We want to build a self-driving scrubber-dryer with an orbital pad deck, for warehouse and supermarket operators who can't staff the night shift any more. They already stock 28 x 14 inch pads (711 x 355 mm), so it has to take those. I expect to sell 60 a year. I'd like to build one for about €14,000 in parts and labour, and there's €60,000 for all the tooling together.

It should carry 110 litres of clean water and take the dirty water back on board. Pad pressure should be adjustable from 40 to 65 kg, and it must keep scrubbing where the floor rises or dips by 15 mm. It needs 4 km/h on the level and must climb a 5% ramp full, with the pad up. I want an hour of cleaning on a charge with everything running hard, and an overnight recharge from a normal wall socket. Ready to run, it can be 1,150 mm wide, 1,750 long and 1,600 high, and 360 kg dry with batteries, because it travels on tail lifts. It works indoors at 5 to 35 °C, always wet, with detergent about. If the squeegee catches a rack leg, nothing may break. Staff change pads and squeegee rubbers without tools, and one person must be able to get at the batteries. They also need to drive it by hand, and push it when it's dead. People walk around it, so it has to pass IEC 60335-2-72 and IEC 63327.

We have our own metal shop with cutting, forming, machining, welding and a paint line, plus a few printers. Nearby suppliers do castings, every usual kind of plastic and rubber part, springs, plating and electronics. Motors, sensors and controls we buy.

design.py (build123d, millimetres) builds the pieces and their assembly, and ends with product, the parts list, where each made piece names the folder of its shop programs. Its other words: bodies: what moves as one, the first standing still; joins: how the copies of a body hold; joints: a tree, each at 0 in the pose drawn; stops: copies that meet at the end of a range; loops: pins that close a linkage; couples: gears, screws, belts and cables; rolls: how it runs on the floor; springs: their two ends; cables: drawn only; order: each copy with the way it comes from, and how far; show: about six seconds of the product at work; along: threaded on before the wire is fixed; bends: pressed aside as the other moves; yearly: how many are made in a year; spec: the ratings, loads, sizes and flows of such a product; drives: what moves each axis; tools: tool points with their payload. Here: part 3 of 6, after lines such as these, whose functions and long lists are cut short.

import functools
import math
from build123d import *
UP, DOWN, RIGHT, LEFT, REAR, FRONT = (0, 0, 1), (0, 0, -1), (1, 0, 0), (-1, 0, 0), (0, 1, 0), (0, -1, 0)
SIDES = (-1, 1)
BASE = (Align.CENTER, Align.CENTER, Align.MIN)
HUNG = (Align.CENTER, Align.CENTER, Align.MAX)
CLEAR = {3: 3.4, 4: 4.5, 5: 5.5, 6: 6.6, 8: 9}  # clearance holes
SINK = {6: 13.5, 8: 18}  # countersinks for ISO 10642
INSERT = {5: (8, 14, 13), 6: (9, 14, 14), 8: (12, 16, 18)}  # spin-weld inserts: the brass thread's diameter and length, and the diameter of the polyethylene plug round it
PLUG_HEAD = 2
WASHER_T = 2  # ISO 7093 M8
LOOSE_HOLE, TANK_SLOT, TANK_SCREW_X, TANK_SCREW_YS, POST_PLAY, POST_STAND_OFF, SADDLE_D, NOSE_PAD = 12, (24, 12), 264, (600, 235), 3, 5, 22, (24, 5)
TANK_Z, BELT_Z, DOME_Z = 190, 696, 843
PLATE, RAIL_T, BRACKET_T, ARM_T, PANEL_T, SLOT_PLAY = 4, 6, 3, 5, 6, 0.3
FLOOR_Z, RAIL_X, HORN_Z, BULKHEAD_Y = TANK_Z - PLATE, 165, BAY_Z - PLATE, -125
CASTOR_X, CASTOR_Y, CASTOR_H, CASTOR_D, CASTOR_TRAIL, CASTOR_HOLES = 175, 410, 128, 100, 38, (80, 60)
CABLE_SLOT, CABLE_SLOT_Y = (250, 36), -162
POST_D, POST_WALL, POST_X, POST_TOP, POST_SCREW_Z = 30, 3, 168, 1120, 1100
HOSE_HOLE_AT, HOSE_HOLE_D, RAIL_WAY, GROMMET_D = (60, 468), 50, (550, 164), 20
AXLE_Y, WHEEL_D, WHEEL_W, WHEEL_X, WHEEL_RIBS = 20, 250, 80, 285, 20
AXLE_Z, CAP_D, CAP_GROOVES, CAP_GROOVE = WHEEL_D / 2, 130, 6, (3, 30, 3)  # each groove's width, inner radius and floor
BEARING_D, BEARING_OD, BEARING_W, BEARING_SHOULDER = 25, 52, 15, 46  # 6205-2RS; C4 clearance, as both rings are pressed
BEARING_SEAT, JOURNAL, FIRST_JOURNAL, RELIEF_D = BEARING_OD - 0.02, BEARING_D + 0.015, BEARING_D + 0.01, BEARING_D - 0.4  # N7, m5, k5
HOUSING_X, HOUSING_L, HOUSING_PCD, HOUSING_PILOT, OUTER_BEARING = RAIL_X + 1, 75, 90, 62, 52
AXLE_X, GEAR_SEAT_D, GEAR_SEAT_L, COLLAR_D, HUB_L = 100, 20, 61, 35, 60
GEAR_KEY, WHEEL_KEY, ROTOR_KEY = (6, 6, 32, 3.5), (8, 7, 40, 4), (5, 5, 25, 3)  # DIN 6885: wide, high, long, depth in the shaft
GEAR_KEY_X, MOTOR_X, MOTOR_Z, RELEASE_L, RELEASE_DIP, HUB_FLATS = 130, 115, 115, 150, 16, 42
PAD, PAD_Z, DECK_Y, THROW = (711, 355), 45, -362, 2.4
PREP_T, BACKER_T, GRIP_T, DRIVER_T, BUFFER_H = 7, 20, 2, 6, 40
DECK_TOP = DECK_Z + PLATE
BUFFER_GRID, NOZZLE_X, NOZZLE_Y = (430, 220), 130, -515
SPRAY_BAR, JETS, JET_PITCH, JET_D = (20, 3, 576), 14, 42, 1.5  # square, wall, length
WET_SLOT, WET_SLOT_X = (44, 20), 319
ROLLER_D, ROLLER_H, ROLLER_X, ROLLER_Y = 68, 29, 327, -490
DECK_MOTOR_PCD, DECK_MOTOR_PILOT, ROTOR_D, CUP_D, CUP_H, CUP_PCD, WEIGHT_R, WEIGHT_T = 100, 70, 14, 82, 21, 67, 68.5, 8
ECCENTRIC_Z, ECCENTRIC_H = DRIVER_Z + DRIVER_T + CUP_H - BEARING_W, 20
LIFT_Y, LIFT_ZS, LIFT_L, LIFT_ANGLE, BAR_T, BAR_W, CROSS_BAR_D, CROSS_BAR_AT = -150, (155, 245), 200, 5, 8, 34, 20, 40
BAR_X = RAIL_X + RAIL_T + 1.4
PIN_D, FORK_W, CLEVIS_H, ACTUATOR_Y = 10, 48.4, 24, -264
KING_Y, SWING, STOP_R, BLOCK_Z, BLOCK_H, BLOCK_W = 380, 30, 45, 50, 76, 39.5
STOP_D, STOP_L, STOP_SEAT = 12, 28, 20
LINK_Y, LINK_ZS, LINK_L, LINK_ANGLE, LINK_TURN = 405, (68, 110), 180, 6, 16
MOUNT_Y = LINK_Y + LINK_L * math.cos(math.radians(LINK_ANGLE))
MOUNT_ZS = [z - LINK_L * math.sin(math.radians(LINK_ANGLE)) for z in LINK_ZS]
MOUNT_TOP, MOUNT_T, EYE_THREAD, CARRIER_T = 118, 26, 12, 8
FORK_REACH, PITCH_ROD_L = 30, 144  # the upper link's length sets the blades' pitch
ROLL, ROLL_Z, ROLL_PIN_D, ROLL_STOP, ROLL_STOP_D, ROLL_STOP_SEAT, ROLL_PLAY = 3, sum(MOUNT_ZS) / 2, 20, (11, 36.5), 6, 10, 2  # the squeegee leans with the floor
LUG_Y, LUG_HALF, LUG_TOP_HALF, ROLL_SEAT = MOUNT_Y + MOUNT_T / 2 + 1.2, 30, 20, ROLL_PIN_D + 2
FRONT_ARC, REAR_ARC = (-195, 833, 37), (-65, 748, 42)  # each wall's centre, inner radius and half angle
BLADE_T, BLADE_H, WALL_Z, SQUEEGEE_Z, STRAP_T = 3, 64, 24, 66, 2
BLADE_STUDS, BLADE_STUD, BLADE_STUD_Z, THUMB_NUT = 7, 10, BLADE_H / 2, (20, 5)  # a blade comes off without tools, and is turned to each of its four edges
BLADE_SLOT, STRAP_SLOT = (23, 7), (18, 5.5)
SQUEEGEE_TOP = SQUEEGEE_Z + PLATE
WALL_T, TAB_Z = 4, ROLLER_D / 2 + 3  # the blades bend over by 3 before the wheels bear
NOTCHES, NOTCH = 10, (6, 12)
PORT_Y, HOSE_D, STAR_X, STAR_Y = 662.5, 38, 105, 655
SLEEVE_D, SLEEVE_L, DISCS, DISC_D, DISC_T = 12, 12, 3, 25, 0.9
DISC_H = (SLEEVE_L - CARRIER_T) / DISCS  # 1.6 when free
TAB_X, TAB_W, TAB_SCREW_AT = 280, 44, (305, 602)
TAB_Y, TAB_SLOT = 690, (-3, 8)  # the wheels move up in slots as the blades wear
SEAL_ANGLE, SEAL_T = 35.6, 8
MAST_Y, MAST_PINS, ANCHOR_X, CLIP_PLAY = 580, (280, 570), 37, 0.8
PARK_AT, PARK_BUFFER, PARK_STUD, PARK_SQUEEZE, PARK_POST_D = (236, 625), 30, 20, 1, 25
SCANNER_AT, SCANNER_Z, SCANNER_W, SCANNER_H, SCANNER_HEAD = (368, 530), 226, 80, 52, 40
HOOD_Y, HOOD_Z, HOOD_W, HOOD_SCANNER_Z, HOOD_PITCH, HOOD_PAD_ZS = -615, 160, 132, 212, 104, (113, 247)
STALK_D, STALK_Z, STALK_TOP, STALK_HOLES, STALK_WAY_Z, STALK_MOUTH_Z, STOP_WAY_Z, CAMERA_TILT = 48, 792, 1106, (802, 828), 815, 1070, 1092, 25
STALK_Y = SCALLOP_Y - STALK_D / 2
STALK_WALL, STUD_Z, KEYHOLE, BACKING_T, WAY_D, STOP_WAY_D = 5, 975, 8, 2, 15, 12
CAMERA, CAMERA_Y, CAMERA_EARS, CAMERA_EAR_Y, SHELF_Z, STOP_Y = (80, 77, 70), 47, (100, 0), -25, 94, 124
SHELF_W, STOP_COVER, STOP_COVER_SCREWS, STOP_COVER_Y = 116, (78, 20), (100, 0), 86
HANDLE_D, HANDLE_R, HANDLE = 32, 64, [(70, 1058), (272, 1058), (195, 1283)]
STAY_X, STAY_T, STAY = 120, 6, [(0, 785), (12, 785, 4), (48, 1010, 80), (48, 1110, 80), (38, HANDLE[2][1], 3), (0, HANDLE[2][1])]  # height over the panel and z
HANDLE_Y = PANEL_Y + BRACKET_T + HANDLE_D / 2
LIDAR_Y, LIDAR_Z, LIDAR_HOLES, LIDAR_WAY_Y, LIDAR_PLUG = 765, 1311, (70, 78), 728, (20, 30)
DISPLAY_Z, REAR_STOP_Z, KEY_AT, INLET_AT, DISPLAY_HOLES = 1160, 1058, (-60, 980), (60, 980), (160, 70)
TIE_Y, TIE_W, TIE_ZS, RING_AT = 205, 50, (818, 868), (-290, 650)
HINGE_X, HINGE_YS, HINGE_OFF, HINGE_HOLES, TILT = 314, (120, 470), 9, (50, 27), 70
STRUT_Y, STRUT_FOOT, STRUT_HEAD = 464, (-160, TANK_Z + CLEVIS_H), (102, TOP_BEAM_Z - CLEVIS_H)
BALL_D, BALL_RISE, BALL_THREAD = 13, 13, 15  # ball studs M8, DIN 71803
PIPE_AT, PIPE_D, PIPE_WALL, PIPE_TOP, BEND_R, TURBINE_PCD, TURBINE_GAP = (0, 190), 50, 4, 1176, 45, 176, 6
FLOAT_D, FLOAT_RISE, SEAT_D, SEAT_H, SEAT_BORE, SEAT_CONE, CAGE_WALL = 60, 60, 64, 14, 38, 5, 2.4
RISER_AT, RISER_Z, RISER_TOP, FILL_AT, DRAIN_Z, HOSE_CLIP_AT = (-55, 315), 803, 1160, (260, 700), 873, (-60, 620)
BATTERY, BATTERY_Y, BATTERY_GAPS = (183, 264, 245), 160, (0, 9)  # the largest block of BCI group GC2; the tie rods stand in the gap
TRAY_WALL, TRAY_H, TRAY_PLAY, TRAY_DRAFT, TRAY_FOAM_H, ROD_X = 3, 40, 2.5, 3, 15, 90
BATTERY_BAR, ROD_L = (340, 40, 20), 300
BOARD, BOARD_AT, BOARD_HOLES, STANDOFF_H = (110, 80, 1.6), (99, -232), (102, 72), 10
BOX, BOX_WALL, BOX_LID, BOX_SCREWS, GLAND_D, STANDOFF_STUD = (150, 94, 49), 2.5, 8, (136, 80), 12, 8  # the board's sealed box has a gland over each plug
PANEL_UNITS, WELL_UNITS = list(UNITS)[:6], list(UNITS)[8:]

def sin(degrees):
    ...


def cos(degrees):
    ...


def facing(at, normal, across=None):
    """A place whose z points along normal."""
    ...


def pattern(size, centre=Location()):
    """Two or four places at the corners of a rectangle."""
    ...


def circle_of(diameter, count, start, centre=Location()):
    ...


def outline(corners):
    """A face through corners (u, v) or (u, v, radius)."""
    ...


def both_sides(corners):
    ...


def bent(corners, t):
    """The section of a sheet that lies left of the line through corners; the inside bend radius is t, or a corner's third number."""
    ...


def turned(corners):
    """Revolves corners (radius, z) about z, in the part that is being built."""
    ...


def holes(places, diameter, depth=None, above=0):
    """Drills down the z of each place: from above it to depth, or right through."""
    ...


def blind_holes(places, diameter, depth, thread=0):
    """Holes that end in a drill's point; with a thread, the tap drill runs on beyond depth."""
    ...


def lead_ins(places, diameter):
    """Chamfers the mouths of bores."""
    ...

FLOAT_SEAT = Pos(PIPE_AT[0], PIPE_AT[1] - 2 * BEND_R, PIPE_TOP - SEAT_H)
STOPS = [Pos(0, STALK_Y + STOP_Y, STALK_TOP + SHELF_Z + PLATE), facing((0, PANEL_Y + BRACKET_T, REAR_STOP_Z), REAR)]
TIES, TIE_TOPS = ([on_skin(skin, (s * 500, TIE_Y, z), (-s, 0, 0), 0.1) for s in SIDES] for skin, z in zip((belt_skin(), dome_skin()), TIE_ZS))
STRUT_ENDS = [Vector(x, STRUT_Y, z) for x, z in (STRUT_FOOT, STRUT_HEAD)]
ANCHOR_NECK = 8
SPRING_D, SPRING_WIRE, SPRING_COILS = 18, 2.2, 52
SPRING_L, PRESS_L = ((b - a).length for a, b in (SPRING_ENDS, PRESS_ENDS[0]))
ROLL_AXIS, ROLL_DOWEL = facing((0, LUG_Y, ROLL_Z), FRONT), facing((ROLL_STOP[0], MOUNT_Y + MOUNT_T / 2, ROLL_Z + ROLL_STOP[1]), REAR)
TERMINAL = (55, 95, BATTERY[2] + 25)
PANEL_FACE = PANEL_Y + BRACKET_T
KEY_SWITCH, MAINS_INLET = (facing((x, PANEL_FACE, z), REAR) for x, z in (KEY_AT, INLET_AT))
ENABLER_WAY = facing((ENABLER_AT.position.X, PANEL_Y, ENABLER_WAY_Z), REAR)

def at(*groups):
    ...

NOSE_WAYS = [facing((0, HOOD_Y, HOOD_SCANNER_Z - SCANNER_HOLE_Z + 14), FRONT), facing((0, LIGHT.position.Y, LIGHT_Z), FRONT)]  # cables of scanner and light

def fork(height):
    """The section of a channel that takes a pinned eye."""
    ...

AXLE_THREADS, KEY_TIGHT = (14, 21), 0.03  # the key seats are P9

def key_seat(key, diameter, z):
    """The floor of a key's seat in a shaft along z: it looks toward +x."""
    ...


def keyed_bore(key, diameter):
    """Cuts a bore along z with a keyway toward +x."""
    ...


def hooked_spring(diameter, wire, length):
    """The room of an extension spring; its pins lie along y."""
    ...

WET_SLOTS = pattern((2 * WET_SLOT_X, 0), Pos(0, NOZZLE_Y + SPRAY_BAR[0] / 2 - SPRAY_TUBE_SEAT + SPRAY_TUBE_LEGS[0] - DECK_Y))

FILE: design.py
BAR_MOUTHS = [facing((x, y, 0), way) for x, way in ((BAR_T, RIGHT), (0, LEFT)) for y in (0, -LIFT_L)]


def make_lift_bar():
    with BuildPart() as bar:
        with BuildSketch(Plane.YZ):
            SlotCenterPoint((-LIFT_L / 2, 0), (0, 0), BAR_W)
        extrude(amount=BAR_T)
        holes([facing((0, y, 0), RIGHT) for y in (0, -LIFT_L)], 12)
        lead_ins(BAR_MOUTHS, 12)
        holes([facing((0, -CROSS_BAR_AT, 0), RIGHT)], CROSS_BAR_D + 0.3)
    return bar.part


def tube(diameter, wall, length):
    with BuildPart() as part:
        with BuildSketch():
            Circle(diameter / 2)
            Circle(diameter / 2 - wall, mode=Mode.SUBTRACT)
        extrude(amount=length)
    return part.part


CROSS_BAR_L = 2 * (BAR_X + BAR_T - 1)


def make_cross_bar():
    with BuildPart() as bar:
        Cylinder(CROSS_BAR_D / 2, CROSS_BAR_L, align=BASE)
    return bar.part


ECCENTRIC_PROFILE = [(0, 0), (BEARING_D / 2 - 0.5, 0), (JOURNAL / 2, 0.5), (JOURNAL / 2, BEARING_W), (16, BEARING_W), (16, ECCENTRIC_H), (0, ECCENTRIC_H)]


def make_eccentric():
    with BuildPart() as eccentric:
        turned(ECCENTRIC_PROFILE)
        with Locations((-THROW, 0)):
            keyed_bore(ROTOR_KEY, ROTOR_D)
    return eccentric.part


def make_counterweight(keyed=True):  # 13.2 kg mm, as much as the orbiting pad
    with BuildPart() as weight:
        with BuildSketch() as shape:
            Circle(WEIGHT_R)
            split(bisect_by=Plane.YZ, keep=Keep.BOTTOM)
            Circle(18)
            fillet(shape.vertices().filter_by(lambda v: abs(v.X) < 0.01), 5)
        extrude(amount=WEIGHT_T)
        if keyed:
            keyed_bore(ROTOR_KEY, ROTOR_D)
    return weight.part


CUP_PROFILE = [(BEARING_SHOULDER / 2, 0), (CUP_D / 2, 0), (CUP_D / 2, CUP_H - 1), (CUP_D / 2 - 1, CUP_H), (BEARING_OD / 2 + 0.5, CUP_H), (BEARING_SEAT / 2, CUP_H - 0.5),
               (BEARING_SEAT / 2, CUP_H - BEARING_W), (BEARING_SHOULDER / 2, CUP_H - BEARING_W)]


def make_bearing_cup():
    with BuildPart() as cup:
        turned(CUP_PROFILE)
        holes(circle_of(CUP_PCD, 4, 45), 6)
    return cup.part


DRIVER_SINKS = [(pattern(BUFFER_GRID, facing((0, 0, 0), DOWN)), 8, SINK[8]), (circle_of(CUP_PCD, 4, 45, facing((0, 0, 0), DOWN)), 6, SINK[6])]


def make_pad_driver():
    with BuildPart() as driver:
        with BuildSketch():
            RectangleRounded(PAD[0] - 12, PAD[1] - 16, 25)
            with Locations(*WET_SLOTS):
                SlotOverall(*WET_SLOT, mode=Mode.SUBTRACT)
        extrude(amount=DRIVER_T)
        holes([Location()], 40)
        for spots, thread, head in DRIVER_SINKS:
            with Locations(*spots):
                CounterSinkHole(CLEAR[thread] / 2, head / 2, depth=DRIVER_T + 1, counter_sink_angle=90)
    return driver.part


ROLLER_PROFILE = [(5.1, 0), (ROLLER_D / 2 - 3, 0), (ROLLER_D / 2, 3), (ROLLER_D / 2, ROLLER_H - 3), (ROLLER_D / 2 - 3, ROLLER_H), (5.1, ROLLER_H)]


def make_roller():
    with BuildPart() as roller:
        turned(ROLLER_PROFILE)
    return roller.part


# Squeegee

PIN_SHANK = [(0, -FORK_W - 5), (PIN_D / 2 - 0.8, -FORK_W - 5), (PIN_D / 2 - 0.03, -FORK_W - 4.2), (PIN_D / 2 - 0.03, 0), (8, 0)]
PIN_PROFILE = [*PIN_SHANK, (8, 3), (0, 3)]
ANCHOR_PROFILE = [*PIN_SHANK, (8, 26), (0, 26)]
PIN_GROOVE, ANCHOR_GROOVE = (8, -FORK_W - CLIP_PLAY - 1.1, 1.1), (ANCHOR_NECK, 3, 20)  # diameter, from z, width


def grooved_pin(profile, grooves):
    with BuildPart() as pin:
        turned(profile)
        for diameter, z, width in grooves:
            with BuildSketch(Plane.XY.offset(z)):
                Circle(diameter + 2)
                Circle(diameter / 2, mode=Mode.SUBTRACT)
            extrude(amount=width, mode=Mode.SUBTRACT)
    return pin.part


def make_link_pin():
    return grooved_pin(PIN_PROFILE, [PIN_GROOVE])


def make_anchor_pin():
    return grooved_pin(ANCHOR_PROFILE, [PIN_GROOVE, ANCHOR_GROOVE])


def make_squeegee_spring():  # 1 N/mm: 45 N with the blades down
    return hooked_spring(SPRING_D, SPRING_WIRE, SPRING_L)


BLOCK_OUTLINE = [(-STOP_R - 15, 0, 4), (40, 0, 4), (40, BLOCK_H, 4), (-STOP_R - 15, BLOCK_H, 4)]
KING_MOUTHS = [Pos(0, -KING_Y, -BLOCK_Z) * place for place in at("king bushes")]


def make_swing_block():
    with BuildPart() as block:
        with BuildSketch(Plane.YZ):
            add(outline(BLOCK_OUTLINE))
        extrude(amount=BLOCK_W / 2, both=True)
        holes([Location()], 18)
        holes([facing((0, LINK_Y - KING_Y, z - BLOCK_Z), RIGHT) for z in LINK_ZS], 12)
        lead_ins(KING_MOUTHS, 18)
        lead_ins([Pos(0, -KING_Y, -BLOCK_Z) * place for place in at("block bushes")], 12)
        blind_holes([Pos(0, -STOP_R, BLOCK_H)], STOP_D, STOP_SEAT + 1)
    return block.part


def make_squeegee_link():
    with BuildPart() as link:
        with BuildSketch(Plane.XZ.offset(-LINK_L / 2)):
            with Locations((0, -18)):
                add(fork(29))
        extrude(amount=LINK_L, both=True)
        with BuildSketch(Plane.YZ):
            SlotCenterPoint((LINK_L / 2, 0), (0, 0), 22)
            with Locations((LINK_L / 2, -11)):
                Rectangle(LINK_L - 60, 20)
        extrude(amount=FORK_W, both=True, mode=Mode.INTERSECT)
        holes([facing((0, y, 0), RIGHT) for y in (0, LINK_L)], PIN_D)
    return link.part


def make_link_fork():  # two of them on a threaded rod are the upper link
    with BuildPart() as end:
        with BuildSketch():
            with Locations(Location((0, FORK_REACH), (0, 0, 180))):
                add(fork(FORK_REACH + 9))
        extrude(amount=11, both=True)
        fillet(end.edges().filter_by(Axis.X).group_by(Axis.Y)[0], 10)
        holes([facing((0, 0, 0), RIGHT)], PIN_D)
        holes([facing((0, 0, 0), REAR)], 8.4)
    return end.part


MOUNT_OUTLINE = both_sides([(MOUNT_T / 2, MOUNT_ZS[0] - 13, 6), (MOUNT_T / 2, MOUNT_TOP, 3)])
*ROLL_MOUTHS, DOWEL_MOUTH = (Pos(0, -MOUNT_Y) * place for place in (*at("roll bushes"), ROLL_DOWEL))


def make_squeegee_mount():
    with BuildPart() as mount:
        with BuildSketch(Plane.YZ):
            add(outline(MOUNT_OUTLINE))
        extrude(amount=BLOCK_W / 2, both=True)
        holes([facing((0, 0, z), RIGHT) for z in MOUNT_ZS], 12)
        lead_ins([Pos(0, -MOUNT_Y) * place for place in at("mount bushes")], 12)
        holes(ROLL_MOUTHS[:1], ROLL_SEAT)
        lead_ins(ROLL_MOUTHS, ROLL_SEAT)
        blind_holes([DOWEL_MOUTH], ROLL_STOP_D, ROLL_STOP_SEAT + 1)
        blind_holes([Pos(0, 0, MOUNT_TOP)], 6, EYE_THREAD, thread=6)
    return mount.part


ROLL_GROOVE = (19, MOUNT_T + 2.4, 1.3)  # for a DIN 471 clip
ROLL_PIN_PROFILE = [(0, 1 - CARRIER_T), (ROLL_PIN_D / 2 - 0.02, 1 - CARRIER_T), (ROLL_PIN_D / 2 - 0.02, MOUNT_T + 5.5), (ROLL_PIN_D / 2 - 1, MOUNT_T + 6.5), (0, MOUNT_T + 6.5)]


def make_roll_pin():
    return grooved_pin(ROLL_PIN_PROFILE, [ROLL_GROOVE])


def make_roll_lug():
    with BuildPart() as lug:
        with BuildSketch():
            add(outline(both_sides([(LUG_HALF, -18, 8), (LUG_HALF, 14, 10), (LUG_TOP_HALF, ROLL_STOP[1] + 12, 8)])))
        extrude(amount=-CARRIER_T)
        holes([Location()], ROLL_PIN_D)
        holes([Pos(*ROLL_STOP)], ROLL_STOP_D + 2 * ROLL_PLAY)
    return lug.part


def make_squeegee_carrier():
    with BuildPart() as carrier:
        with BuildSketch():
            add(outline(both_sides([(LUG_HALF, LUG_Y + CARRIER_T), (72, 632, 20), (STAR_X + 24, 632, 10), (STAR_X + 24, 676, 10), (28, 676, 5), (28, 634, 12)])))
            for s in SIDES:  # open to the rear: a caught squeegee pulls out
                SlotCenterPoint((s * STAR_X, STAR_Y + 20), (s * STAR_X, STAR_Y), SLEEVE_D + 2, mode=Mode.SUBTRACT)
        extrude(amount=CARRIER_T)
    return carrier.part


def on_arc(arc, radius, angle):
    return radius * sin(angle), arc[0] + radius * cos(angle)


def rear_reach(radius, angle):
    """How far a circle about the rear arc's centre lies from the front arc's centre."""
    apart = REAR_ARC[0] - FRONT_ARC[0]
    return apart * cos(angle) + math.sqrt(radius ** 2 - (apart * sin(angle)) ** 2)


SEALS = [Location((0, FRONT_ARC[0], 0), (0, 0, -s * SEAL_ANGLE)) for s in SIDES]

def make_squeegee_top():
    edges = [(FRONT_ARC, FRONT_ARC[1] - 8), (REAR_ARC, REAR_ARC[1] + 10)]
    with BuildPart() as top:
        with BuildSketch() as shape:
            with BuildLine():
                front, rear = (ThreePointArc(*(on_arc(arc, radius, k * (arc[2] + 0.4)) for k in (-1, 0, 1))) for arc, radius in edges)
                Line(front @ 0, rear @ 0)
                Line(front @ 1, rear @ 1)
            make_face()
            fillet(shape.vertices(), 6)
        extrude(amount=PLATE)
        holes([Pos(0, PORT_Y)], HOSE_D + SLOT_PLAY)
        holes(at("star nuts", "wheel tabs"), CLEAR[8])
        holes([seal * Pos(0, FRONT_ARC[1] + WALL_T + 6) for seal in SEALS], 6)  # to push a worn end seal out
    return top.part


def make_chamber_roof():  # keeps the suction channel low, so that the air is fast
    with BuildPart() as roof:
        with BuildSketch():
            with Locations((0, REAR_ARC[0])):
                Circle(REAR_ARC[1])
            with Locations((0, FRONT_ARC[0])):
                Circle(FRONT_ARC[1] + WALL_T, mode=Mode.SUBTRACT)
            add(outline(both_sides([tuple((SEALS[1] * Pos(-SEAL_T / 2, reach)).position)[:2] for reach in (500, 1200)])), mode=Mode.INTERSECT)
        extrude(amount=BRACKET_T)
        holes([Pos(0, PORT_Y)], HOSE_D - 5)
    return roof.part


def make_end_seal():  # shuts the channel between the blades' tips
    front, rear, blade = FRONT_ARC[1] - 0.4, *(rear_reach(REAR_ARC[1] + t, SEAL_ANGLE) + 0.6 for t in (0, WALL_T))
    with BuildPart() as seal:
        with BuildSketch(Plane.YZ):
            add(outline([(front, 0), (blade, 0), (blade, WALL_Z), (rear, WALL_Z), (rear, SQUEEGEE_Z), (front + WALL_T, SQUEEGEE_Z), (front + WALL_T, WALL_Z), (front, WALL_Z)]))
        extrude(amount=SEAL_T / 2, both=True)
    return seal.part


FRONT_WALL, REAR_WALL = (FRONT_ARC, FRONT_ARC[1], WALL_T, WALL_Z, SQUEEGEE_Z, 0), (REAR_ARC, REAR_ARC[1], WALL_T, WALL_Z, SQUEEGEE_Z, 0)  # arc, inner radius, thickness, from z, to z, degrees longer
FRONT_BLADE, REAR_BLADE = (FRONT_ARC, FRONT_ARC[1] - BLADE_T, BLADE_T, 0, BLADE_H, 0.3), (REAR_ARC, REAR_ARC[1] + WALL_T, BLADE_T, 0, BLADE_H, 1)
FRONT_STRAP, REAR_STRAP = (FRONT_ARC, FRONT_BLADE[1] - STRAP_T, STRAP_T, WALL_Z - 4, BLADE_H, -0.4), (REAR_ARC, REAR_BLADE[1] + BLADE_T, STRAP_T, WALL_Z - 4, BLADE_H, -0.4)
NOTCH_ANGLES = [60 * (k / (NOTCHES - 1) - 0.5) for k in range(NOTCHES)]


def curved_strip(strip, studs=(), slot=None, notches=()):
    arc, radius, thickness, low, high, more = strip
    with BuildPart() as part:
        with BuildSketch(Plane.XY.offset(low)):
            with BuildLine():
                inner, outer = (ThreePointArc(*(on_arc(arc, r, k * (arc[2] + more)) for k in (-1, 0, 1))) for r in (radius, radius + thickness))
                Line(inner @ 0, outer @ 0)
                Line(inner @ 1, outer @ 1)
            make_face()
        extrude(amount=high - low, dir=UP)
        if studs:
            with BuildSketch(*(Plane(stud) for stud in studs)):
                SlotOverall(*slot)
            extrude(amount=BLADE_STUD, both=True, mode=Mode.SUBTRACT)
        for angle in notches:  # water enters here
            with Locations(*(Location((*on_arc(arc, radius, angle), z), (0, 0, -angle)) for z in (low, high))):
                Box(NOTCH[0], 12, 2 * NOTCH[1], mode=Mode.SUBTRACT)
    return part.part


def make_front_wall():
    return curved_strip(FRONT_WALL)


def make_rear_wall():
    return curved_strip(REAR_WALL)


def make_front_blade():
    return curved_strip(FRONT_BLADE, at("front studs"), BLADE_SLOT, NOTCH_ANGLES)


def make_rear_blade():
    return curved_strip(REAR_BLADE, at("rear studs"), BLADE_SLOT)


def make_front_strap():
    return curved_strip(FRONT_STRAP, at("front studs"), STRAP_SLOT)


def make_rear_strap():
    return curved_strip(REAR_STRAP, at("rear studs"), STRAP_SLOT)


PORT_Z = WALL_Z + BRACKET_T
PORT = (HOSE_D, 1.5, SQUEEGEE_TOP + 40 - PORT_Z)  # for hose of 38 bore


def make_suction_port():
    return tube(*PORT)


def wheel_tab(s):
    top = SQUEEGEE_TOP + BRACKET_T
    with BuildPart() as tab:
        with BuildSketch(Plane.XZ.offset(-TAB_Y)):
            add(bent([(s * (TAB_X + TAB_W), top), (s * TAB_X, top), (s * TAB_X, TAB_Z - 16)][::s], BRACKET_T))
        extrude(amount=150, both=True)
        with BuildSketch():
            tongue, nose = TAB_X + 2 * BRACKET_T + 1, TAB_SCREW_AT[1] - 18
            plan = [(TAB_X - 1, TAB_Y + 15), (TAB_X - 1, TAB_Y - 45), (tongue, TAB_Y - 45), (tongue, nose, 16), (TAB_X + TAB_W, nose, 16), (TAB_X + TAB_W, TAB_Y + 15, 16)]
            add(outline([(s * c[0], *c[1:]) for c in plan]))
        extrude(amount=top, mode=Mode.INTERSECT)
        fillet(tab.edges().filter_by(Axis.X).group_by(Axis.Z)[0], 12)
        with BuildSketch(Plane.YZ):
            SlotCenterPoint((TAB_Y, TAB_Z + sum(TAB_SLOT) / 2), (TAB_Y, TAB_Z + TAB_SLOT[0]), 8.4)
        extrude(amount=s * 400, mode=Mode.SUBTRACT)
        holes(at("wheel tabs"), 8.4)
    return tab.part


def make_right_wheel_tab():
    return wheel_tab(-1)


def make_left_wheel_tab():
    return wheel_tab(1)


# Water and air

STANDPIPE, RISER, HOSE_STUB = (PIPE_D, PIPE_WALL, PIPE_TOP - DOME_Z), (HOSE_D, 3, RISER_TOP - RISER_Z), (HOSE_D, 3, 70)


def make_standpipe():
    return tube(*STANDPIPE)


BASKET_R, BASKET_H, BASKET_SEAT, BASKET_HOOD_R, BASKET_THROAT, BASKET_WALL = 54, 58, 40, 26, 32, 1.7
BASKET_PLAY, BASKET_GRIP_R, BASKET_TOP = 0.5, 7, 126


def make_inlet_riser():
    return tube(*RISER)


def make_hose_stub():
    return tube(*HOSE_STUB)


SPIGOT_PROFILE = [(4, -6), (7.5, -6), (8, -5.5), (8, 0), (17, 0), (17, 4), (6.3, 4), (6.3, 22), (5.3, 26), (4, 26)]  # spin-welded by its flange; for hose of 12 bore


def make_hose_spigot():
    with BuildPart() as spigot:
        turned(SPIGOT_PROFILE)
    return spigot.part


# The standpipe's mouth looks down. The ball shuts it with the water 28 mm below in still air, and 57 mm below at 30 L/s
SEAT_PROFILE = [(SEAT_BORE / 2 + SEAT_CONE, 0), (SEAT_D / 2 - 1, 0), (SEAT_D / 2, 1), (SEAT_D / 2, SEAT_H), (SEAT_BORE / 2, SEAT_H), (SEAT_BORE / 2, SEAT_CONE)]
FLOAT_Z = SEAT_BORE / 2 + SEAT_CONE - FLOAT_D / 2 / sin(45) - FLOAT_RISE  # the ball's centre at rest, from the seat's face
CAGE_FLOOR, CAGE_R, CAGE_SLOT_H = FLOAT_Z - FLOAT_D / 2, SEAT_D / 2 + 0.25, 100
CAGE_SCREW = FLOAT_SEAT.inverse() * at("cage")[0]


def make_float_seat():
    with BuildPart() as collar:
        turned(SEAT_PROFILE)
        blind_holes([CAGE_SCREW], 2.3, 11)
    return collar.part


def make_float_cage():
    outside = CAGE_R + CAGE_WALL
    with BuildPart() as cage:
        turned([(0, CAGE_FLOOR - 3), (outside - 1, CAGE_FLOOR - 3), (outside, CAGE_FLOOR - 2), (outside, SEAT_H), (CAGE_R, SEAT_H), (CAGE_R, CAGE_FLOOR), (0, CAGE_FLOOR)])
        for angle in range(0, 180, 45):  # slots with pointed tops
            with BuildSketch(Plane.XZ.rotated((0, 0, angle))):
                with Locations((0, CAGE_FLOOR)):
                    add(outline([(9, 0), (9, CAGE_SLOT_H - 10), (0, CAGE_SLOT_H), (-9, CAGE_SLOT_H - 10), (-9, 0)]))
            extrude(amount=SEAT_D, both=True, mode=Mode.SUBTRACT)
        with Locations(CAGE_SCREW):
            Cone(7, 5, 2, align=HUNG)
        holes([CAGE_SCREW], 3.4, 4)
    return cage.part


def make_debris_basket():  # it sits loosely on the riser and lifts straight off; the shut lid keeps it there
    bore, wall = HOSE_D / 2 + BASKET_PLAY, BASKET_WALL
    eave, brim = BASKET_SEAT + 3 + BASKET_THROAT, BASKET_HOOD_R + 2.4
    with BuildPart() as basket:
        turned([(bore + 1, 0), (BASKET_R, 0), (BASKET_R, BASKET_H), (BASKET_R - wall, BASKET_H), (BASKET_R - wall, 1.8), (bore + 2.4, 1.8), (bore + 2.4, BASKET_SEAT + 3), (HOSE_D / 2 - 2, BASKET_SEAT + 3),
                (HOSE_D / 2 - 2, BASKET_SEAT + 2), (bore, BASKET_SEAT - BASKET_PLAY), (bore, 1)])
        turned([(0, eave + BASKET_HOOD_R), (BASKET_HOOD_R, eave), (brim, eave), (brim, eave + 1), (BASKET_GRIP_R, eave + 1 + brim - BASKET_GRIP_R, 10),
                (BASKET_GRIP_R, BASKET_TOP, 3), (0, BASKET_TOP)])  # a hood turns the jet down, and ends in a grip
        with BuildSketch(Plane.YZ):  # it stands open on two legs
            for s in SIDES:
                add(outline([(s * (bore + 1), 1), (s * (brim - 0.5), 1), (s * (brim - 0.5), eave), (s * (bore + 1), eave + brim - bore - 1.5)]))
        extrude(amount=3, both=True)
        with BuildSketch():  # the water leaves by these slots
            with PolarLocations((BASKET_R + BASKET_HOOD_R) / 2, 24):
                Rectangle(18, 3)
        extrude(amount=3, mode=Mode.SUBTRACT)
    return basket.part


def make_turbine_gasket():
    return tube(110, 28, TURBINE_GAP + 2)


# Brackets and panels

STALK_WAYS = [*((facing((0, STALK_D / 2, z - STALK_Z), REAR), d) for z, d in ((STALK_WAY_Z, WAY_D), (STOP_WAY_Z, STOP_WAY_D), (STUD_Z, 10.5), (STUD_Z + KEYHOLE, 17))),
              (facing((-STALK_D / 2, 0, STALK_MOUTH_Z - STALK_Z), LEFT), GROMMET_D)]  # for the cables, and the keyhole


def make_stalk():
    with BuildPart() as stalk:
        add(tube(STALK_D, STALK_WALL, STALK_TOP - STALK_Z + 30))
        split(bisect_by=Plane(Location((0, 0, STALK_TOP - STALK_Z), (CAMERA_TILT, 0, 0))), keep=Keep.BOTTOM)
        holes([facing((0, STALK_D / 2, z - STALK_Z), REAR) for z in STALK_HOLES], 5, 8)
        for place, diameter in STALK_WAYS:
            holes([place], diameter, 10)
    return stalk.part


def make_stalk_backing():
    with BuildPart() as backing:
        with BuildSketch():
            with Locations((0, -3)):
                RectangleRounded(64, 45, 5)
        extrude(amount=BACKING_T)
        holes([Pos(0, z - STALK_WAY_Z) for z in STALK_HOLES], CLEAR[5])
        holes([Location()], WAY_D)
    return backing.part


def make_camera_bracket():
    def tilted(y, z):
        return y * cos(CAMERA_TILT) - z * sin(CAMERA_TILT), y * sin(CAMERA_TILT) + z * cos(CAMERA_TILT)

    back = CAMERA_Y + CAMERA[1] / 2 + 8
    shelf = (SHELF_Z - back * sin(CAMERA_TILT)) / cos(CAMERA_TILT)
    with BuildPart() as bracket:
        with BuildSketch(Plane.YZ):
            add(bent([tilted(-29, 0), tilted(back, 0), tilted(back, shelf), (STOP_Y + 28, SHELF_Z)], PLATE))
        extrude(amount=SHELF_W / 2, both=True)
        fillet(bracket.edges().filter_by(lambda e: abs(e.length - PLATE) < 0.01).group_by(Axis.Y, tol_digits=0)[-1], 12)
        with BuildSketch(Plane(Rot(CAMERA_TILT, 0, 0))):  # only a tongue runs on, which caps the stalk
            with Locations((0, CAMERA_Y - CAMERA[1] / 2 - 2)):
                Rectangle(130, 60, align=(Align.CENTER, Align.MAX))
            add(outline(both_sides([(STALK_D / 2 + 1, 20), (STALK_D / 2 + 1, -28, STALK_D / 2)])), mode=Mode.SUBTRACT)
        extrude(amount=PLATE, mode=Mode.SUBTRACT)
        holes([Pos(0, -STALK_Y, -STALK_TOP) * place for place in at("camera")], 5, 2 * PLATE + 1)
        holes([Pos(0, -STALK_Y, -STALK_TOP) * place for place in at("stop cover")], 3.4, PLATE + 1)
        holes([Pos(0, STOP_Y, SHELF_Z)], 22.3, 1, above=6)
    return bracket.part


def make_stop_cover():  # hangs under the shelf, round the stop button's nut
    length, high = STOP_COVER
    screws = pattern(STOP_COVER_SCREWS, Pos(0, STOP_COVER_Y - STOP_Y))
    with BuildPart() as cover:
        for inset, mode in ((0, Mode.ADD), (2, Mode.SUBTRACT)):
            with BuildSketch():
                with Locations((0, 28 - length / 2)):
                    RectangleRounded(SHELF_W - 2 * inset, length - 2 * inset, 12 - inset)
            extrude(amount=inset - high, mode=mode)
        with Locations(*screws):
            Cylinder(4, high, align=HUNG)
        holes(screws, 2.3, 9)
        with BuildSketch():  # it slides on along the bracket's web
            SlotCenterPoint((0, -6), (0, 0), 20)
        extrude(amount=-high, mode=Mode.SUBTRACT)
    return cover.part


def make_tie_plate():  # bent to lie on both belt and recovery tank
    top = TIES[1].inverse() * TIE_TOPS[1]
    lean = math.degrees(math.asin(Plane(top).z_dir.Y))
    screw = Location((0, top.position.Y, top.position.Z), (-lean, 0, 0))
    with BuildPart() as plate:
        with BuildSketch(Plane.YZ):
            add(bent([(-13, 0), *(tuple((screw * Pos(0, run)).position)[1:] for run in (top.position.Z / sin(lean), 13))], BRACKET_T))
        extrude(amount=TIE_W / 2, both=True)
        fillet([edge for edge in plate.edges() if abs(edge.length - BRACKET_T) < 0.01], 5)
        holes([Location(), screw], CLEAR[6])
    return plate.part


def make_control_panel():
    with BuildPart() as panel:
        with BuildSketch(Plane.XZ):
            add(outline(both_sides([(160, 770, 10), (160, 1175, 40), (125, 1230, 20)])))
            with Locations((0, DISPLAY_Z - 20)):
                RectangleRounded(60, 24, 4, mode=Mode.SUBTRACT)
        extrude(amount=-BRACKET_T)
        holes(at("control panel"), CLEAR[6])
        holes(at("display"), CLEAR[4])
        holes(at("panel earth"), CLEAR[5])
        holes([STOPS[1], KEY_SWITCH, MAINS_INLET], 22.3)
        holes([ENABLER_WAY], STOP_WAY_D)
    return panel.part


HANDLE_WALL = 2


def make_handle():
    with BuildPart() as handle:
        with BuildLine() as path:
            FilletPolyline(*((x, 0, z) for x, z in both_sides(HANDLE)), radius=HANDLE_R)
        with BuildSketch(Plane((HANDLE[0][0], 0, HANDLE[0][1]), z_dir=RIGHT)):
            Circle(HANDLE_D / 2)
            Circle(HANDLE_D / 2 - HANDLE_WALL, mode=Mode.SUBTRACT)
        sweep(path=path.wire())
    return handle.part


def make_handle_stay():  # stands on edge on the panel, past all three rows of its screws, and carries both bars of the handle
    with BuildPart() as stay:
        with BuildSketch(Plane.YZ):
            add(outline(STAY))
            with Locations(*((0, z) for _, z in HANDLE[1:])):
                SlotCenterToCenter(HANDLE_D, HANDLE_D + 0.2, mode=Mode.SUBTRACT)
        extrude(amount=STAY_T / 2, both=True)
        holes([Pos(0, -PANEL_FACE) * place for place in at("enabler")], 4)
    return stay.part


def make_lidar_bracket():
    drop = HANDLE[2][1] - LIDAR_Z + 5
    with BuildPart() as bracket:
        with BuildSketch(Plane.XZ):
            add(bent([(60, drop), (60, 0), (-60, 0), (-60, drop)], BRACKET_T))
        extrude(amount=53, both=True)
        holes([facing((0, HANDLE_Y - LIDAR_Y, HANDLE[2][1] - LIDAR_Z), RIGHT)], HANDLE_D + 0.2)  # saddles on the handle
        holes(pattern(LIDAR_HOLES), CLEAR[5])
        holes([Pos(0, LIDAR_WAY_Y - LIDAR_Y)], LIDAR_PLUG[0] + 2)
    return bracket.part


def make_scanner_bracket():
    guard = HOOD_SCANNER_Z - SCANNER_H - SCANNER_HEAD - 5
    with BuildPart() as bracket:
        with BuildSketch(Plane.YZ):
            add(bent([(-SCANNER_W - 6, guard), (0, guard), (0, HOOD_SCANNER_Z + 2)], BRACKET_T))
        extrude(amount=HOOD_W / 2 - 5, both=True)
        fillet(bracket.edges().filter_by(Axis.Z).group_by(Axis.Y)[0], 45)
        holes(at("front scanner"), CLEAR[5])
        holes(at("scanner bracket"), CLEAR[6])
        holes(NOSE_WAYS[:1], 16)
    return bracket.part


def make_scanner_hood():
    high, deep, wall = 84, SCANNER_W + 10, 3
    with BuildPart() as hood:
        for inset, mode in ((0, Mode.ADD), (wall, Mode.SUBTRACT)):
            with BuildPart(mode=mode) as shell:
                with BuildSketch(Plane.YZ):
                    add(outline([(0, 0), (0, high - inset), (inset - deep, high - 14 - inset, 26 - inset), (inset - deep, 0)]))
                extrude(amount=HOOD_W / 2 - inset, both=True)
                fillet(shell.edges().filter_by(lambda e: abs(e.center().X) > HOOD_W / 2 - wall - 1 and e.center().Z > 1 and e.center().Y < -1), 20 - inset)
        screws = [Pos(0, -HOOD_Y, -HOOD_Z) * place for place in at("hood")]
        with Locations(*(screw * Pos(0, 0, -5) for screw in screws)):  # bosses bear on the scanner's sides
            Cylinder(8, HOOD_W / 2 - SCANNER_W / 2 - 1, align=BASE)
        holes(screws, 10, 0.01, above=30)
        holes(screws, CLEAR[5], 6)
        with BuildSketch(Plane.XZ.offset(deep)):  # the scanner's lamps show here
            with Locations((0, 30)):
                RectangleRounded(36, 18, 3)
        extrude(amount=-wall - 1, mode=Mode.SUBTRACT)
    return hood.part


def make_power_panel():  # the controllers' cooling plate
    with BuildPart() as panel:
        with BuildSketch():
            with Locations((0, -262)):
                RectangleRounded(360, 256, 12)
            with Locations((0, CABLE_SLOT_Y)):
                SlotOverall(*CABLE_SLOT, mode=Mode.SUBTRACT)
        extrude(amount=-PANEL_T)
        holes(at("power panel"), CLEAR[4])
        holes(at(*PANEL_UNITS), 4)
        holes(at("standoffs"), 3)
    return panel.part


def make_computer_tray():
    with BuildPart() as tray:
        with BuildSketch():
            with Locations((0, -210)):
                RectangleRounded(366, 196, 12)
        extrude(amount=-PANEL_T)
        holes(at("computer tray"), 5)
        holes(at("Computer", "Converter"), 4)
    return tray.part


def make_battery_bar():  # of plastic, as it lies between live posts
    with BuildPart() as bar:
        Box(*BATTERY_BAR, align=BASE)
        holes(pattern((2 * ROD_X, 0)), CLEAR[8])
    return bar.part


def make_io_board():
    with BuildPart() as board:
        Box(*BOARD, align=BASE)
        holes(pattern(BOARD_HOLES), 3.2)
    return board.part


# Bought parts, by their outsides

SCREW_HEADS = {"Cap": {3: (5.5, 3, 2.5), 4: (7, 4, 3), 5: (8.5, 5, 4), 6: (10, 6, 5), 8: (13, 8, 6)},  # ISO 4762: across, high, key
               "Button": {4: (7.6, 2.2, 2.5), 5: (9.5, 2.75, 3), 6: (10.5, 3.3, 4), 8: (14, 4.4, 5)},  # ISO 7380
               "Countersunk": {6: (13.4, 3.7, 4), 8: (17.9, 4.95, 5)}}  # ISO 10642


def socket(top, key, depth):
    extrude(Plane.XY.offset(top) * Face(Wire.make_polygon([p.position for p in circle_of(key / cos(30), 6, 0)])), amount=depth, dir=DOWN, mode=Mode.SUBTRACT)


def screw(kind, d, length):
    across, high, key = SCREW_HEADS[kind][d]
    r = across / 2
    head = {"Cap": [(d / 2, 0), (r, 0), (r, 0.9 * high), (0.9 * r, high), (0, high)], "Button": [(d / 2, 0), (r, 0), (r, 0.2 * high), (0.8 * r, 0.62 * high), (0.48 * r, high), (0, high)],
            "Countersunk": [(d / 2, -high), (r, 0), (0, 0)]}[kind]
    with BuildPart() as part:
        turned([(0, -length), (d / 2 - 0.5, -length), (d / 2, 0.5 - length), *head])
        socket(head[-1][1], key, 0.55 * high)
    return part.part


def washer_screw(length):
    with BuildPart() as part:
        add(Pos(0, 0, WASHER_T) * screw("Cap", 8, length))
        Cylinder(12, WASHER_T, align=BASE)
    return part.part


def round_part(corners):
    with BuildPart() as part:
        turned(corners)
    return part.part


def shoulder_screw(d, length, thread, reach, head, key):  # ISO 7379; the shoulder seats on z = 0
    with BuildPart() as part:
        turned([(0, -reach), (thread / 2, -reach), (thread / 2, 0), (d / 2 - 0.02, 0), (d / 2 - 0.02, length), (head[0] / 2, length), (head[0] / 2, length + head[1]), (0, length + head[1])])
        socket(length + head[1], key, 0.6 * head[1])
    return part.part


def nut(d, flats, high, collar=0):
    with BuildPart() as part:
        with BuildSketch():
            RegularPolygon(flats / 2, 6, major_radius=False)
        extrude(amount=high)
        Cylinder(flats / 2 - 0.5, high + collar, align=BASE)
        holes([Location()], d)
    return part.part


def threaded_rod(length):
    return round_part([(0, -length), (4, -length), (4, 0), (0, 0)])


def dowel(d, length):  # ISO 2338
    return round_part([(0, 0), (0.4 * d, 0), (d / 2, 0.1 * d), (d / 2, length - 0.1 * d), (0.4 * d, length), (0, length)])


def insert_flank(thread):  # knurled, with a neck
    r, length = INSERT[thread][0] / 2, INSERT[thread][1]
    return [(0, -length), (r, -length), (r, -9), (r - 1, -9), (r - 1, -5), (r, -5), (r, 0)]


def insert(thread):
    floor = 2 - INSERT[thread][1]
    return round_part([*insert_flank(thread), (thread / 2, 0), (thread / 2, floor), (0, floor)])


def weld_plug(thread):
    r, length = INSERT[thread][2] / 2, INSERT[thread][1] + 3
    return round_part([(0, -length), (r - 1, -length), (r, 1 - length), (r, -PLUG_HEAD), (r + PLUG_HEAD, 0), *insert_flank(thread)[::-1]])


def bush(bore, length, flange):  # the flange lies on z = 0
    return round_part([(bore / 2 + 0.03, 1 - length), (bore / 2 + 0.7, 1 - length), (bore / 2 + 1.02, 1.6 - length), (bore / 2 + 1.02, 0), (flange / 2, 0), (flange / 2, 1), (bore / 2 + 0.4, 1), (bore / 2 + 0.03, 0.6)])


def clip(bore, outside, thickness, gap):
    with BuildPart() as part:
        add(tube(outside, (outside - bore) / 2, thickness))
        Box(gap, outside, 2 * outside, align=(Align.CENTER, Align.MIN, Align.CENTER), mode=Mode.SUBTRACT)
    return part.part


def key(size):
    with BuildPart() as part:
        with BuildSketch():
            SlotOverall(size[2], size[0])
        extrude(amount=size[1])
    return part.part


def make_standoff():
    with BuildPart() as part:
        add(nut(3, 5.5, STANDOFF_H))
        Cylinder(1.5, 3, align=BASE)
        Cylinder(1.5, STANDOFF_STUD, align=HUNG)
    return part.part


def make_saddle_washer():
    with BuildPart() as washer:
        add(tube(SADDLE_D, (SADDLE_D - CLEAR[6]) / 2, POST_STAND_OFF + 3))
        holes([facing((0, 0, POST_STAND_OFF + POST_D / 2), REAR)], POST_D)
    return washer.part


def make_bearing_outer():
    return round_part([(16.85, 0.6), (22.6, 0.6), (22.6, 0), (BEARING_OD / 2, 0), (BEARING_OD / 2, BEARING_W), (22.6, BEARING_W), (22.6, BEARING_W - 0.6), (16.85, BEARING_W - 0.6)])


TYRE_KEY = [(108, -15), (113, -15), (113, 15), (108, 15)]  # the tread is cast over this ridge


def make_tyre():
    with BuildPart() as tyre:
        turned([(108, -WHEEL_W / 2), (WHEEL_D / 2, -WHEEL_W / 2, 8), (WHEEL_D / 2, WHEEL_W / 2, 8), (108, WHEEL_W / 2), *TYRE_KEY[::-1]])
    return tyre.part


def make_wheel_centre():
    edge = WHEEL_W / 2 - 2
    with BuildPart() as wheel:
        with BuildSketch():
            with PolarLocations(66, WHEEL_RIBS):
                Rectangle(78, 4)
        extrude(amount=edge - 1, both=True)
        for s in SIDES:
            with Locations(facing((0, 0, s * (HUB_L / 2 - 0.5)), (0, 0, s))):
                Cylinder(CAP_D / 2 + 2, 20, align=BASE, mode=Mode.SUBTRACT)
        turned([(0, -HUB_L / 2), (30, -HUB_L / 2), (30, 8), (103, 8), (103, -edge), (108, -edge), *TYRE_KEY, (108, edge), (103, edge), (103, 16), (30, 16), (30, HUB_L / 2), (0, HUB_L / 2)])
        add(Pos(0, 0, -HUB_L / 2) * nut(BEARING_D, HUB_FLATS, HUB_L), mode=Mode.SUBTRACT)
        holes([Location()], BEARING_D + 1)
    return wheel.part


def make_wheel_hub():
    with BuildPart() as hub:
        add(Pos(0, 0, -HUB_L / 2) * nut(BEARING_D, HUB_FLATS, HUB_L))
        keyed_bore(WHEEL_KEY, BEARING_D)
    return hub.part


def make_brake():  # its release lever reaches out under the rail, behind the wheel
    with BuildPart() as brake:
        turned([(0, 160), (41, 160), (41, 196, 3), (0, 196)])
        with Locations(facing((0, 0, 186), RIGHT)):
            Cylinder(4, RELEASE_L, align=BASE)
        with Locations((RELEASE_L, 0, 186)):
            Sphere(11)
    return brake.part


BRAKE_SWITCH = facing((-55, 0, 166), LEFT)


def make_brake_switch():  # follows the armature, whether coil or lever draws it
    with BuildPart() as switch:
        with Locations(BRAKE_SWITCH):
            Box(16, 12, 18, align=HUNG)
        holes([Location()], 82)
    return switch.part


def make_gearbox():  # z is the axle, from the face that seats on the rail; the motor lies toward +x
    with BuildPart() as gearbox:
        Box(110, 110, 95, align=HUNG)
        fillet(gearbox.edges().filter_by(Axis.Z), 12)
        holes([Location()], 35.2)
        holes([Location()], 60, 8)
        holes(circle_of(HOUSING_PCD, 4, 45), 8, 18)
    return gearbox.part


def make_gearbox_output():
    with BuildPart() as sleeve:
        with Locations((0, 0, -8)):
            Cylinder(17.5, 85, align=HUNG)
        keyed_bore(GEAR_KEY, GEAR_SEAT_D)
        with Locations((0, 0, AXLE_X - RAIL_X)):  # the axle is drawn against this web
            Cylinder(17, 4, align=HUNG)
        holes([Location()], CLEAR[8])
    return sleeve.part


def make_castor_top():
    with BuildPart() as plate:
        Box(100, 85, 3, align=HUNG)
        fillet(plate.edges().filter_by(Axis.Z), 7)
        turned([(0, -3), (23, -3), (29, -7.9), (6, -7.9), (6, -15.7), (9, -15.7), (7, -18.5), (0, -18.5)])
        holes(pattern(CASTOR_HOLES), CLEAR[8])
    return plate.part


CASTOR_AXLE = facing((0, CASTOR_TRAIL, CASTOR_D / 2 - CASTOR_H), RIGHT)


def make_castor_fork():
    with BuildPart() as part:
        with BuildSketch(Plane.XZ):
            add(bent([(24.5, -100), (24.5, -13), (-24.5, -13), (-24.5, -100)], 2.5))
        extrude(amount=80, both=True)
        with BuildSketch(Plane.YZ):
            add(outline([(-30, -13), (-30, -24), (CASTOR_TRAIL - 6, -96, 12), (CASTOR_TRAIL + 18, -86, 12), (30, -13)]))
        extrude(amount=40, both=True, mode=Mode.INTERSECT)
        turned([(0, -13), (31, -13), (29, -8), (0, -8)])
        holes([Location()], 12.2, 16)
        with Locations(CASTOR_AXLE):
            Cylinder(5, 60)
    return part.part


def make_castor_wheel():
    return round_part([(5.05, -21.8), (14, -21.8), (14, -16), (CASTOR_D / 2, -16, 5), (CASTOR_D / 2, 16, 5), (14, 16), (14, 21.8), (5.05, 21.8)])


def eye():
    """Adds a sleeve for a pin along x, as wide as a clevis takes it."""
    Cylinder(10, FORK_W - 2 * BRACKET_T - 0.4, rotation=(0, 90, 0))
    Cylinder(PIN_D / 2 + 0.05, FORK_W, rotation=(0, 90, 0), mode=Mode.SUBTRACT)


def make_actuator_case(stroke):  # the rod leaves toward +z
    with BuildPart() as case:
        with Locations((0, 20, 17)):
            Box(40, 76, 30, align=BASE)
        fillet(case.edges().filter_by(Axis.Z), 16)
        turned([(0, 6), (8, 6), (8, 30), (16.5, 30), (16.5, 95 + stroke), (10.05, 95 + stroke), (10.05, 55), (0, 55)])
        with Locations((0, 38, 47)):
            Cylinder(19, 58, align=BASE)
        eye()
    return case.part


def make_actuator_rod(stroke):
    with BuildPart() as rod:
        turned([(0, 7), (7, 7), (7, 14), (10, 14), (10, 55 + stroke), (0, 55 + stroke)])
        eye()
    return rod.part


STRUT_L = (STRUT_ENDS[1] - STRUT_ENDS[0]).length
STRUT_STROKE = math.dist(STRUT_FOOT, (HINGE_X + (STRUT_HEAD[0] - HINGE_X) * cos(TILT) + (STRUT_HEAD[1] - BELT_Z) * sin(TILT),
                                      BELT_Z - (STRUT_HEAD[0] - HINGE_X) * sin(TILT) + (STRUT_HEAD[1] - BELT_Z) * cos(TILT))) - STRUT_L
STRUT_TUBE = 400


def ball_socket():
    Cylinder(10, 16, rotation=(0, 90, 0))
    with Locations(facing((0, 0, 0), RIGHT)):
        Sphere(BALL_D / 2 + 0.05, mode=Mode.SUBTRACT)
        Cylinder(BALL_D / 2 - 0.7, 10, align=BASE, mode=Mode.SUBTRACT)


def make_ball_stud():
    with BuildPart() as stud:
        add(nut(8, 13, 4))
        turned([(0, -BALL_THREAD), (4, -BALL_THREAD), (4, BALL_RISE), (0, BALL_RISE)])
        with Locations((0, 0, BALL_RISE)):
            Sphere(BALL_D / 2)
    return stud.part


def make_strut_tube():
    with BuildPart() as part:
        turned([(0, 7), (6, 7), (6, 30), (11, 30), (11, STRUT_TUBE), (5.05, STRUT_TUBE), (5.05, STRUT_TUBE - 20), (9.05, STRUT_TUBE - 20), (9.05, STRUT_TUBE - 31 - STRUT_STROKE), (0, STRUT_TUBE - 31 - STRUT_STROKE)])
        ball_socket()
    return part.part


def make_strut_rod():
    piston = STRUT_L - STRUT_TUBE + 20 + STRUT_STROKE
    with BuildPart() as part:
        turned([(0, 7), (5, 7), (5, piston), (9, piston), (9, piston + 10), (0, piston + 10)])
        ball_socket()
    return part.part


def make_deck_motor():
    with BuildPart() as motor:
        turned([(10.1, -3), (DECK_MOTOR_PILOT / 2, -3), (DECK_MOTOR_PILOT / 2, 0), (62, 0), (62, 22), (57, 22), (57, 165), (62, 165), (62, 200, 10), (0, 200), (0, 185), (10.1, 185)])
        with Locations((66, 0, 182)):  # terminal box
            Box(24, 50, 30)
        holes(circle_of(DECK_MOTOR_PCD, 4, 45, facing((0, 0, 0), DOWN)), 6, 12)
    return motor.part


ROTOR_SHOULDER = ECCENTRIC_Z + ECCENTRIC_H + WEIGHT_T
ROTOR_KEY_Z = ROTOR_SHOULDER - 1 - ROTOR_KEY[2] / 2


def make_deck_motor_shaft():
    with BuildPart() as shaft:
        turned([(0, ECCENTRIC_Z + 0.5), (ROTOR_D / 2 - 0.02, ECCENTRIC_Z + 0.5), (ROTOR_D / 2 - 0.02, ROTOR_SHOULDER), (10, ROTOR_SHOULDER), (10, DECK_TOP + 184.9), (0, DECK_TOP + 184.9)])
        with BuildSketch(Plane(key_seat(ROTOR_KEY, ROTOR_D, ROTOR_KEY_Z))):
            SlotOverall(ROTOR_KEY[2], ROTOR_KEY[0] - KEY_TIGHT)
        extrude(amount=ROTOR_KEY[1], mode=Mode.SUBTRACT)
        holes([facing((0, 0, ECCENTRIC_Z), DOWN)], 5, 14)
    return shaft.part


BUFFER_END = 14


def make_buffer_plate():
    return round_part([(4, 0), (20, 0), (20, 3), (7, 3), (7, BUFFER_END), (0, BUFFER_END), (0, BUFFER_END - 2), (4, BUFFER_END - 2)])


def make_buffer_rubber():  # sheared by the throw
    with BuildPart() as rubber:
        for y, z in ((THROW, 3), (0, BUFFER_H - 3)):
            with BuildSketch(Plane.XY.offset(z)):
                with Locations((0, y)):
                    Circle(20)
        loft()
        holes([facing((0, THROW, 0), DOWN), Pos(0, 0, BUFFER_H)], 14, BUFFER_END)
    return rubber.part


def pad(thickness, inset, corner, slots=()):
    with BuildPart() as part:
        with BuildSketch():
            RectangleRounded(PAD[0] - 2 * inset, PAD[1] - 2 * inset, corner)
            for slot in slots:
                with Locations(slot):
                    SlotOverall(*WET_SLOT, mode=Mode.SUBTRACT)
        extrude(amount=thickness)
    return part.part


def make_bar_plug():
    side, wall, _ = SPRAY_BAR
    with BuildPart() as bung:
        Box(side - 2 * wall + 0.6, side - 2 * wall + 0.6, 10, align=HUNG)
        chamfer(bung.edges().group_by(Axis.Z)[0], 1)
        Box(side - 2, side - 2, 3, align=BASE)
    return bung.part


def make_nozzle():
    with BuildPart() as nozzle:
        add(nut(5, 14, 6))
        turned([(2.5, -10), (5, -10), (5, 6), (4.3, 6), (4.3, 24), (2.5, 24)])
    return nozzle.part


def star_knob(across, hub, high, stud):
    with BuildPart() as knob:
        with BuildSketch(Plane.XY.offset(high - 12)):
            Circle(across / 2)
            with PolarLocations(0.62 * across, 7):
                Circle(0.2 * across, mode=Mode.SUBTRACT)
        extrude(amount=12)
        turned([(0, -stud), (4, -stud), (4, 0), (hub / 2, 0), (hub / 2, high - 12), (0, high - 12)])
    return knob.part


def make_star_nut():
    with BuildPart() as knob:
        add(star_knob(40, 22, 28, 1))
        holes([facing((0, 0, 0), DOWN)], 8, 20, above=1)
    return knob.part


def make_thumb_nut():
    across, high = THUMB_NUT
    with BuildPart() as part:
        turned([(2.5, 0), (across / 2, 0), (across / 2, high - 1), (across / 2 - 1, high), (2.5, high)])
        holes(circle_of(across + 0.6, 16, 0), 2)
    return part.part


def make_weld_stud():
    return round_part([(0, 0), (3.25, 0), (3.25, 0.8), (2.5, 0.8), (2.5, BLADE_STUD), (0, BLADE_STUD)])


def make_disc_spring():  # as fitted
    inner, outer, half = SLEEVE_D / 2 + 0.1, DISC_D / 2, DISC_H / 2
    return round_part([(inner, half - DISC_T), (outer - 1, -half), (outer, -half), (outer, DISC_T - half), (inner + 1, half), (inner, half)])

def make_buffer_stud():
    return round_part([(0, -PARK_STUD), (4, -PARK_STUD), (4, 0), (PARK_BUFFER / 2, 0), (PARK_BUFFER / 2, 2), (0, 2)])


def make_buffer():
    return round_part([(0, 2), (PARK_BUFFER / 2, 2), (PARK_BUFFER / 2, PARK_BUFFER, 1.5), (0, PARK_BUFFER)])


def make_eye_bolt():
    with BuildPart() as bolt:
        turned([(0, -10), (3, -10), (3, 0), (8, 0), (8, 4), (0, 4)])
        with Locations((0, 0, 11)):
            Torus(6.5, 2.5, rotation=(0, 90, 0))
    return bolt.part


def make_battery():  # GC2, sealed
    with BuildPart() as battery:
        Box(*BATTERY, align=BASE)
        fillet(battery.edges().filter_by(Axis.Z), 12)
        chamfer(battery.edges().group_by(Axis.Z)[0], 4)
        with Locations(*((0, y, BATTERY[2]) for y in (-60, 0, 60))):  # valve caps
            Cylinder(16, 12, align=BASE)
        with Locations(*((s * TERMINAL[0], s * TERMINAL[1], BATTERY[2]) for s in SIDES)):
            Cylinder(9, TERMINAL[2] - BATTERY[2], align=BASE)
    return battery.part
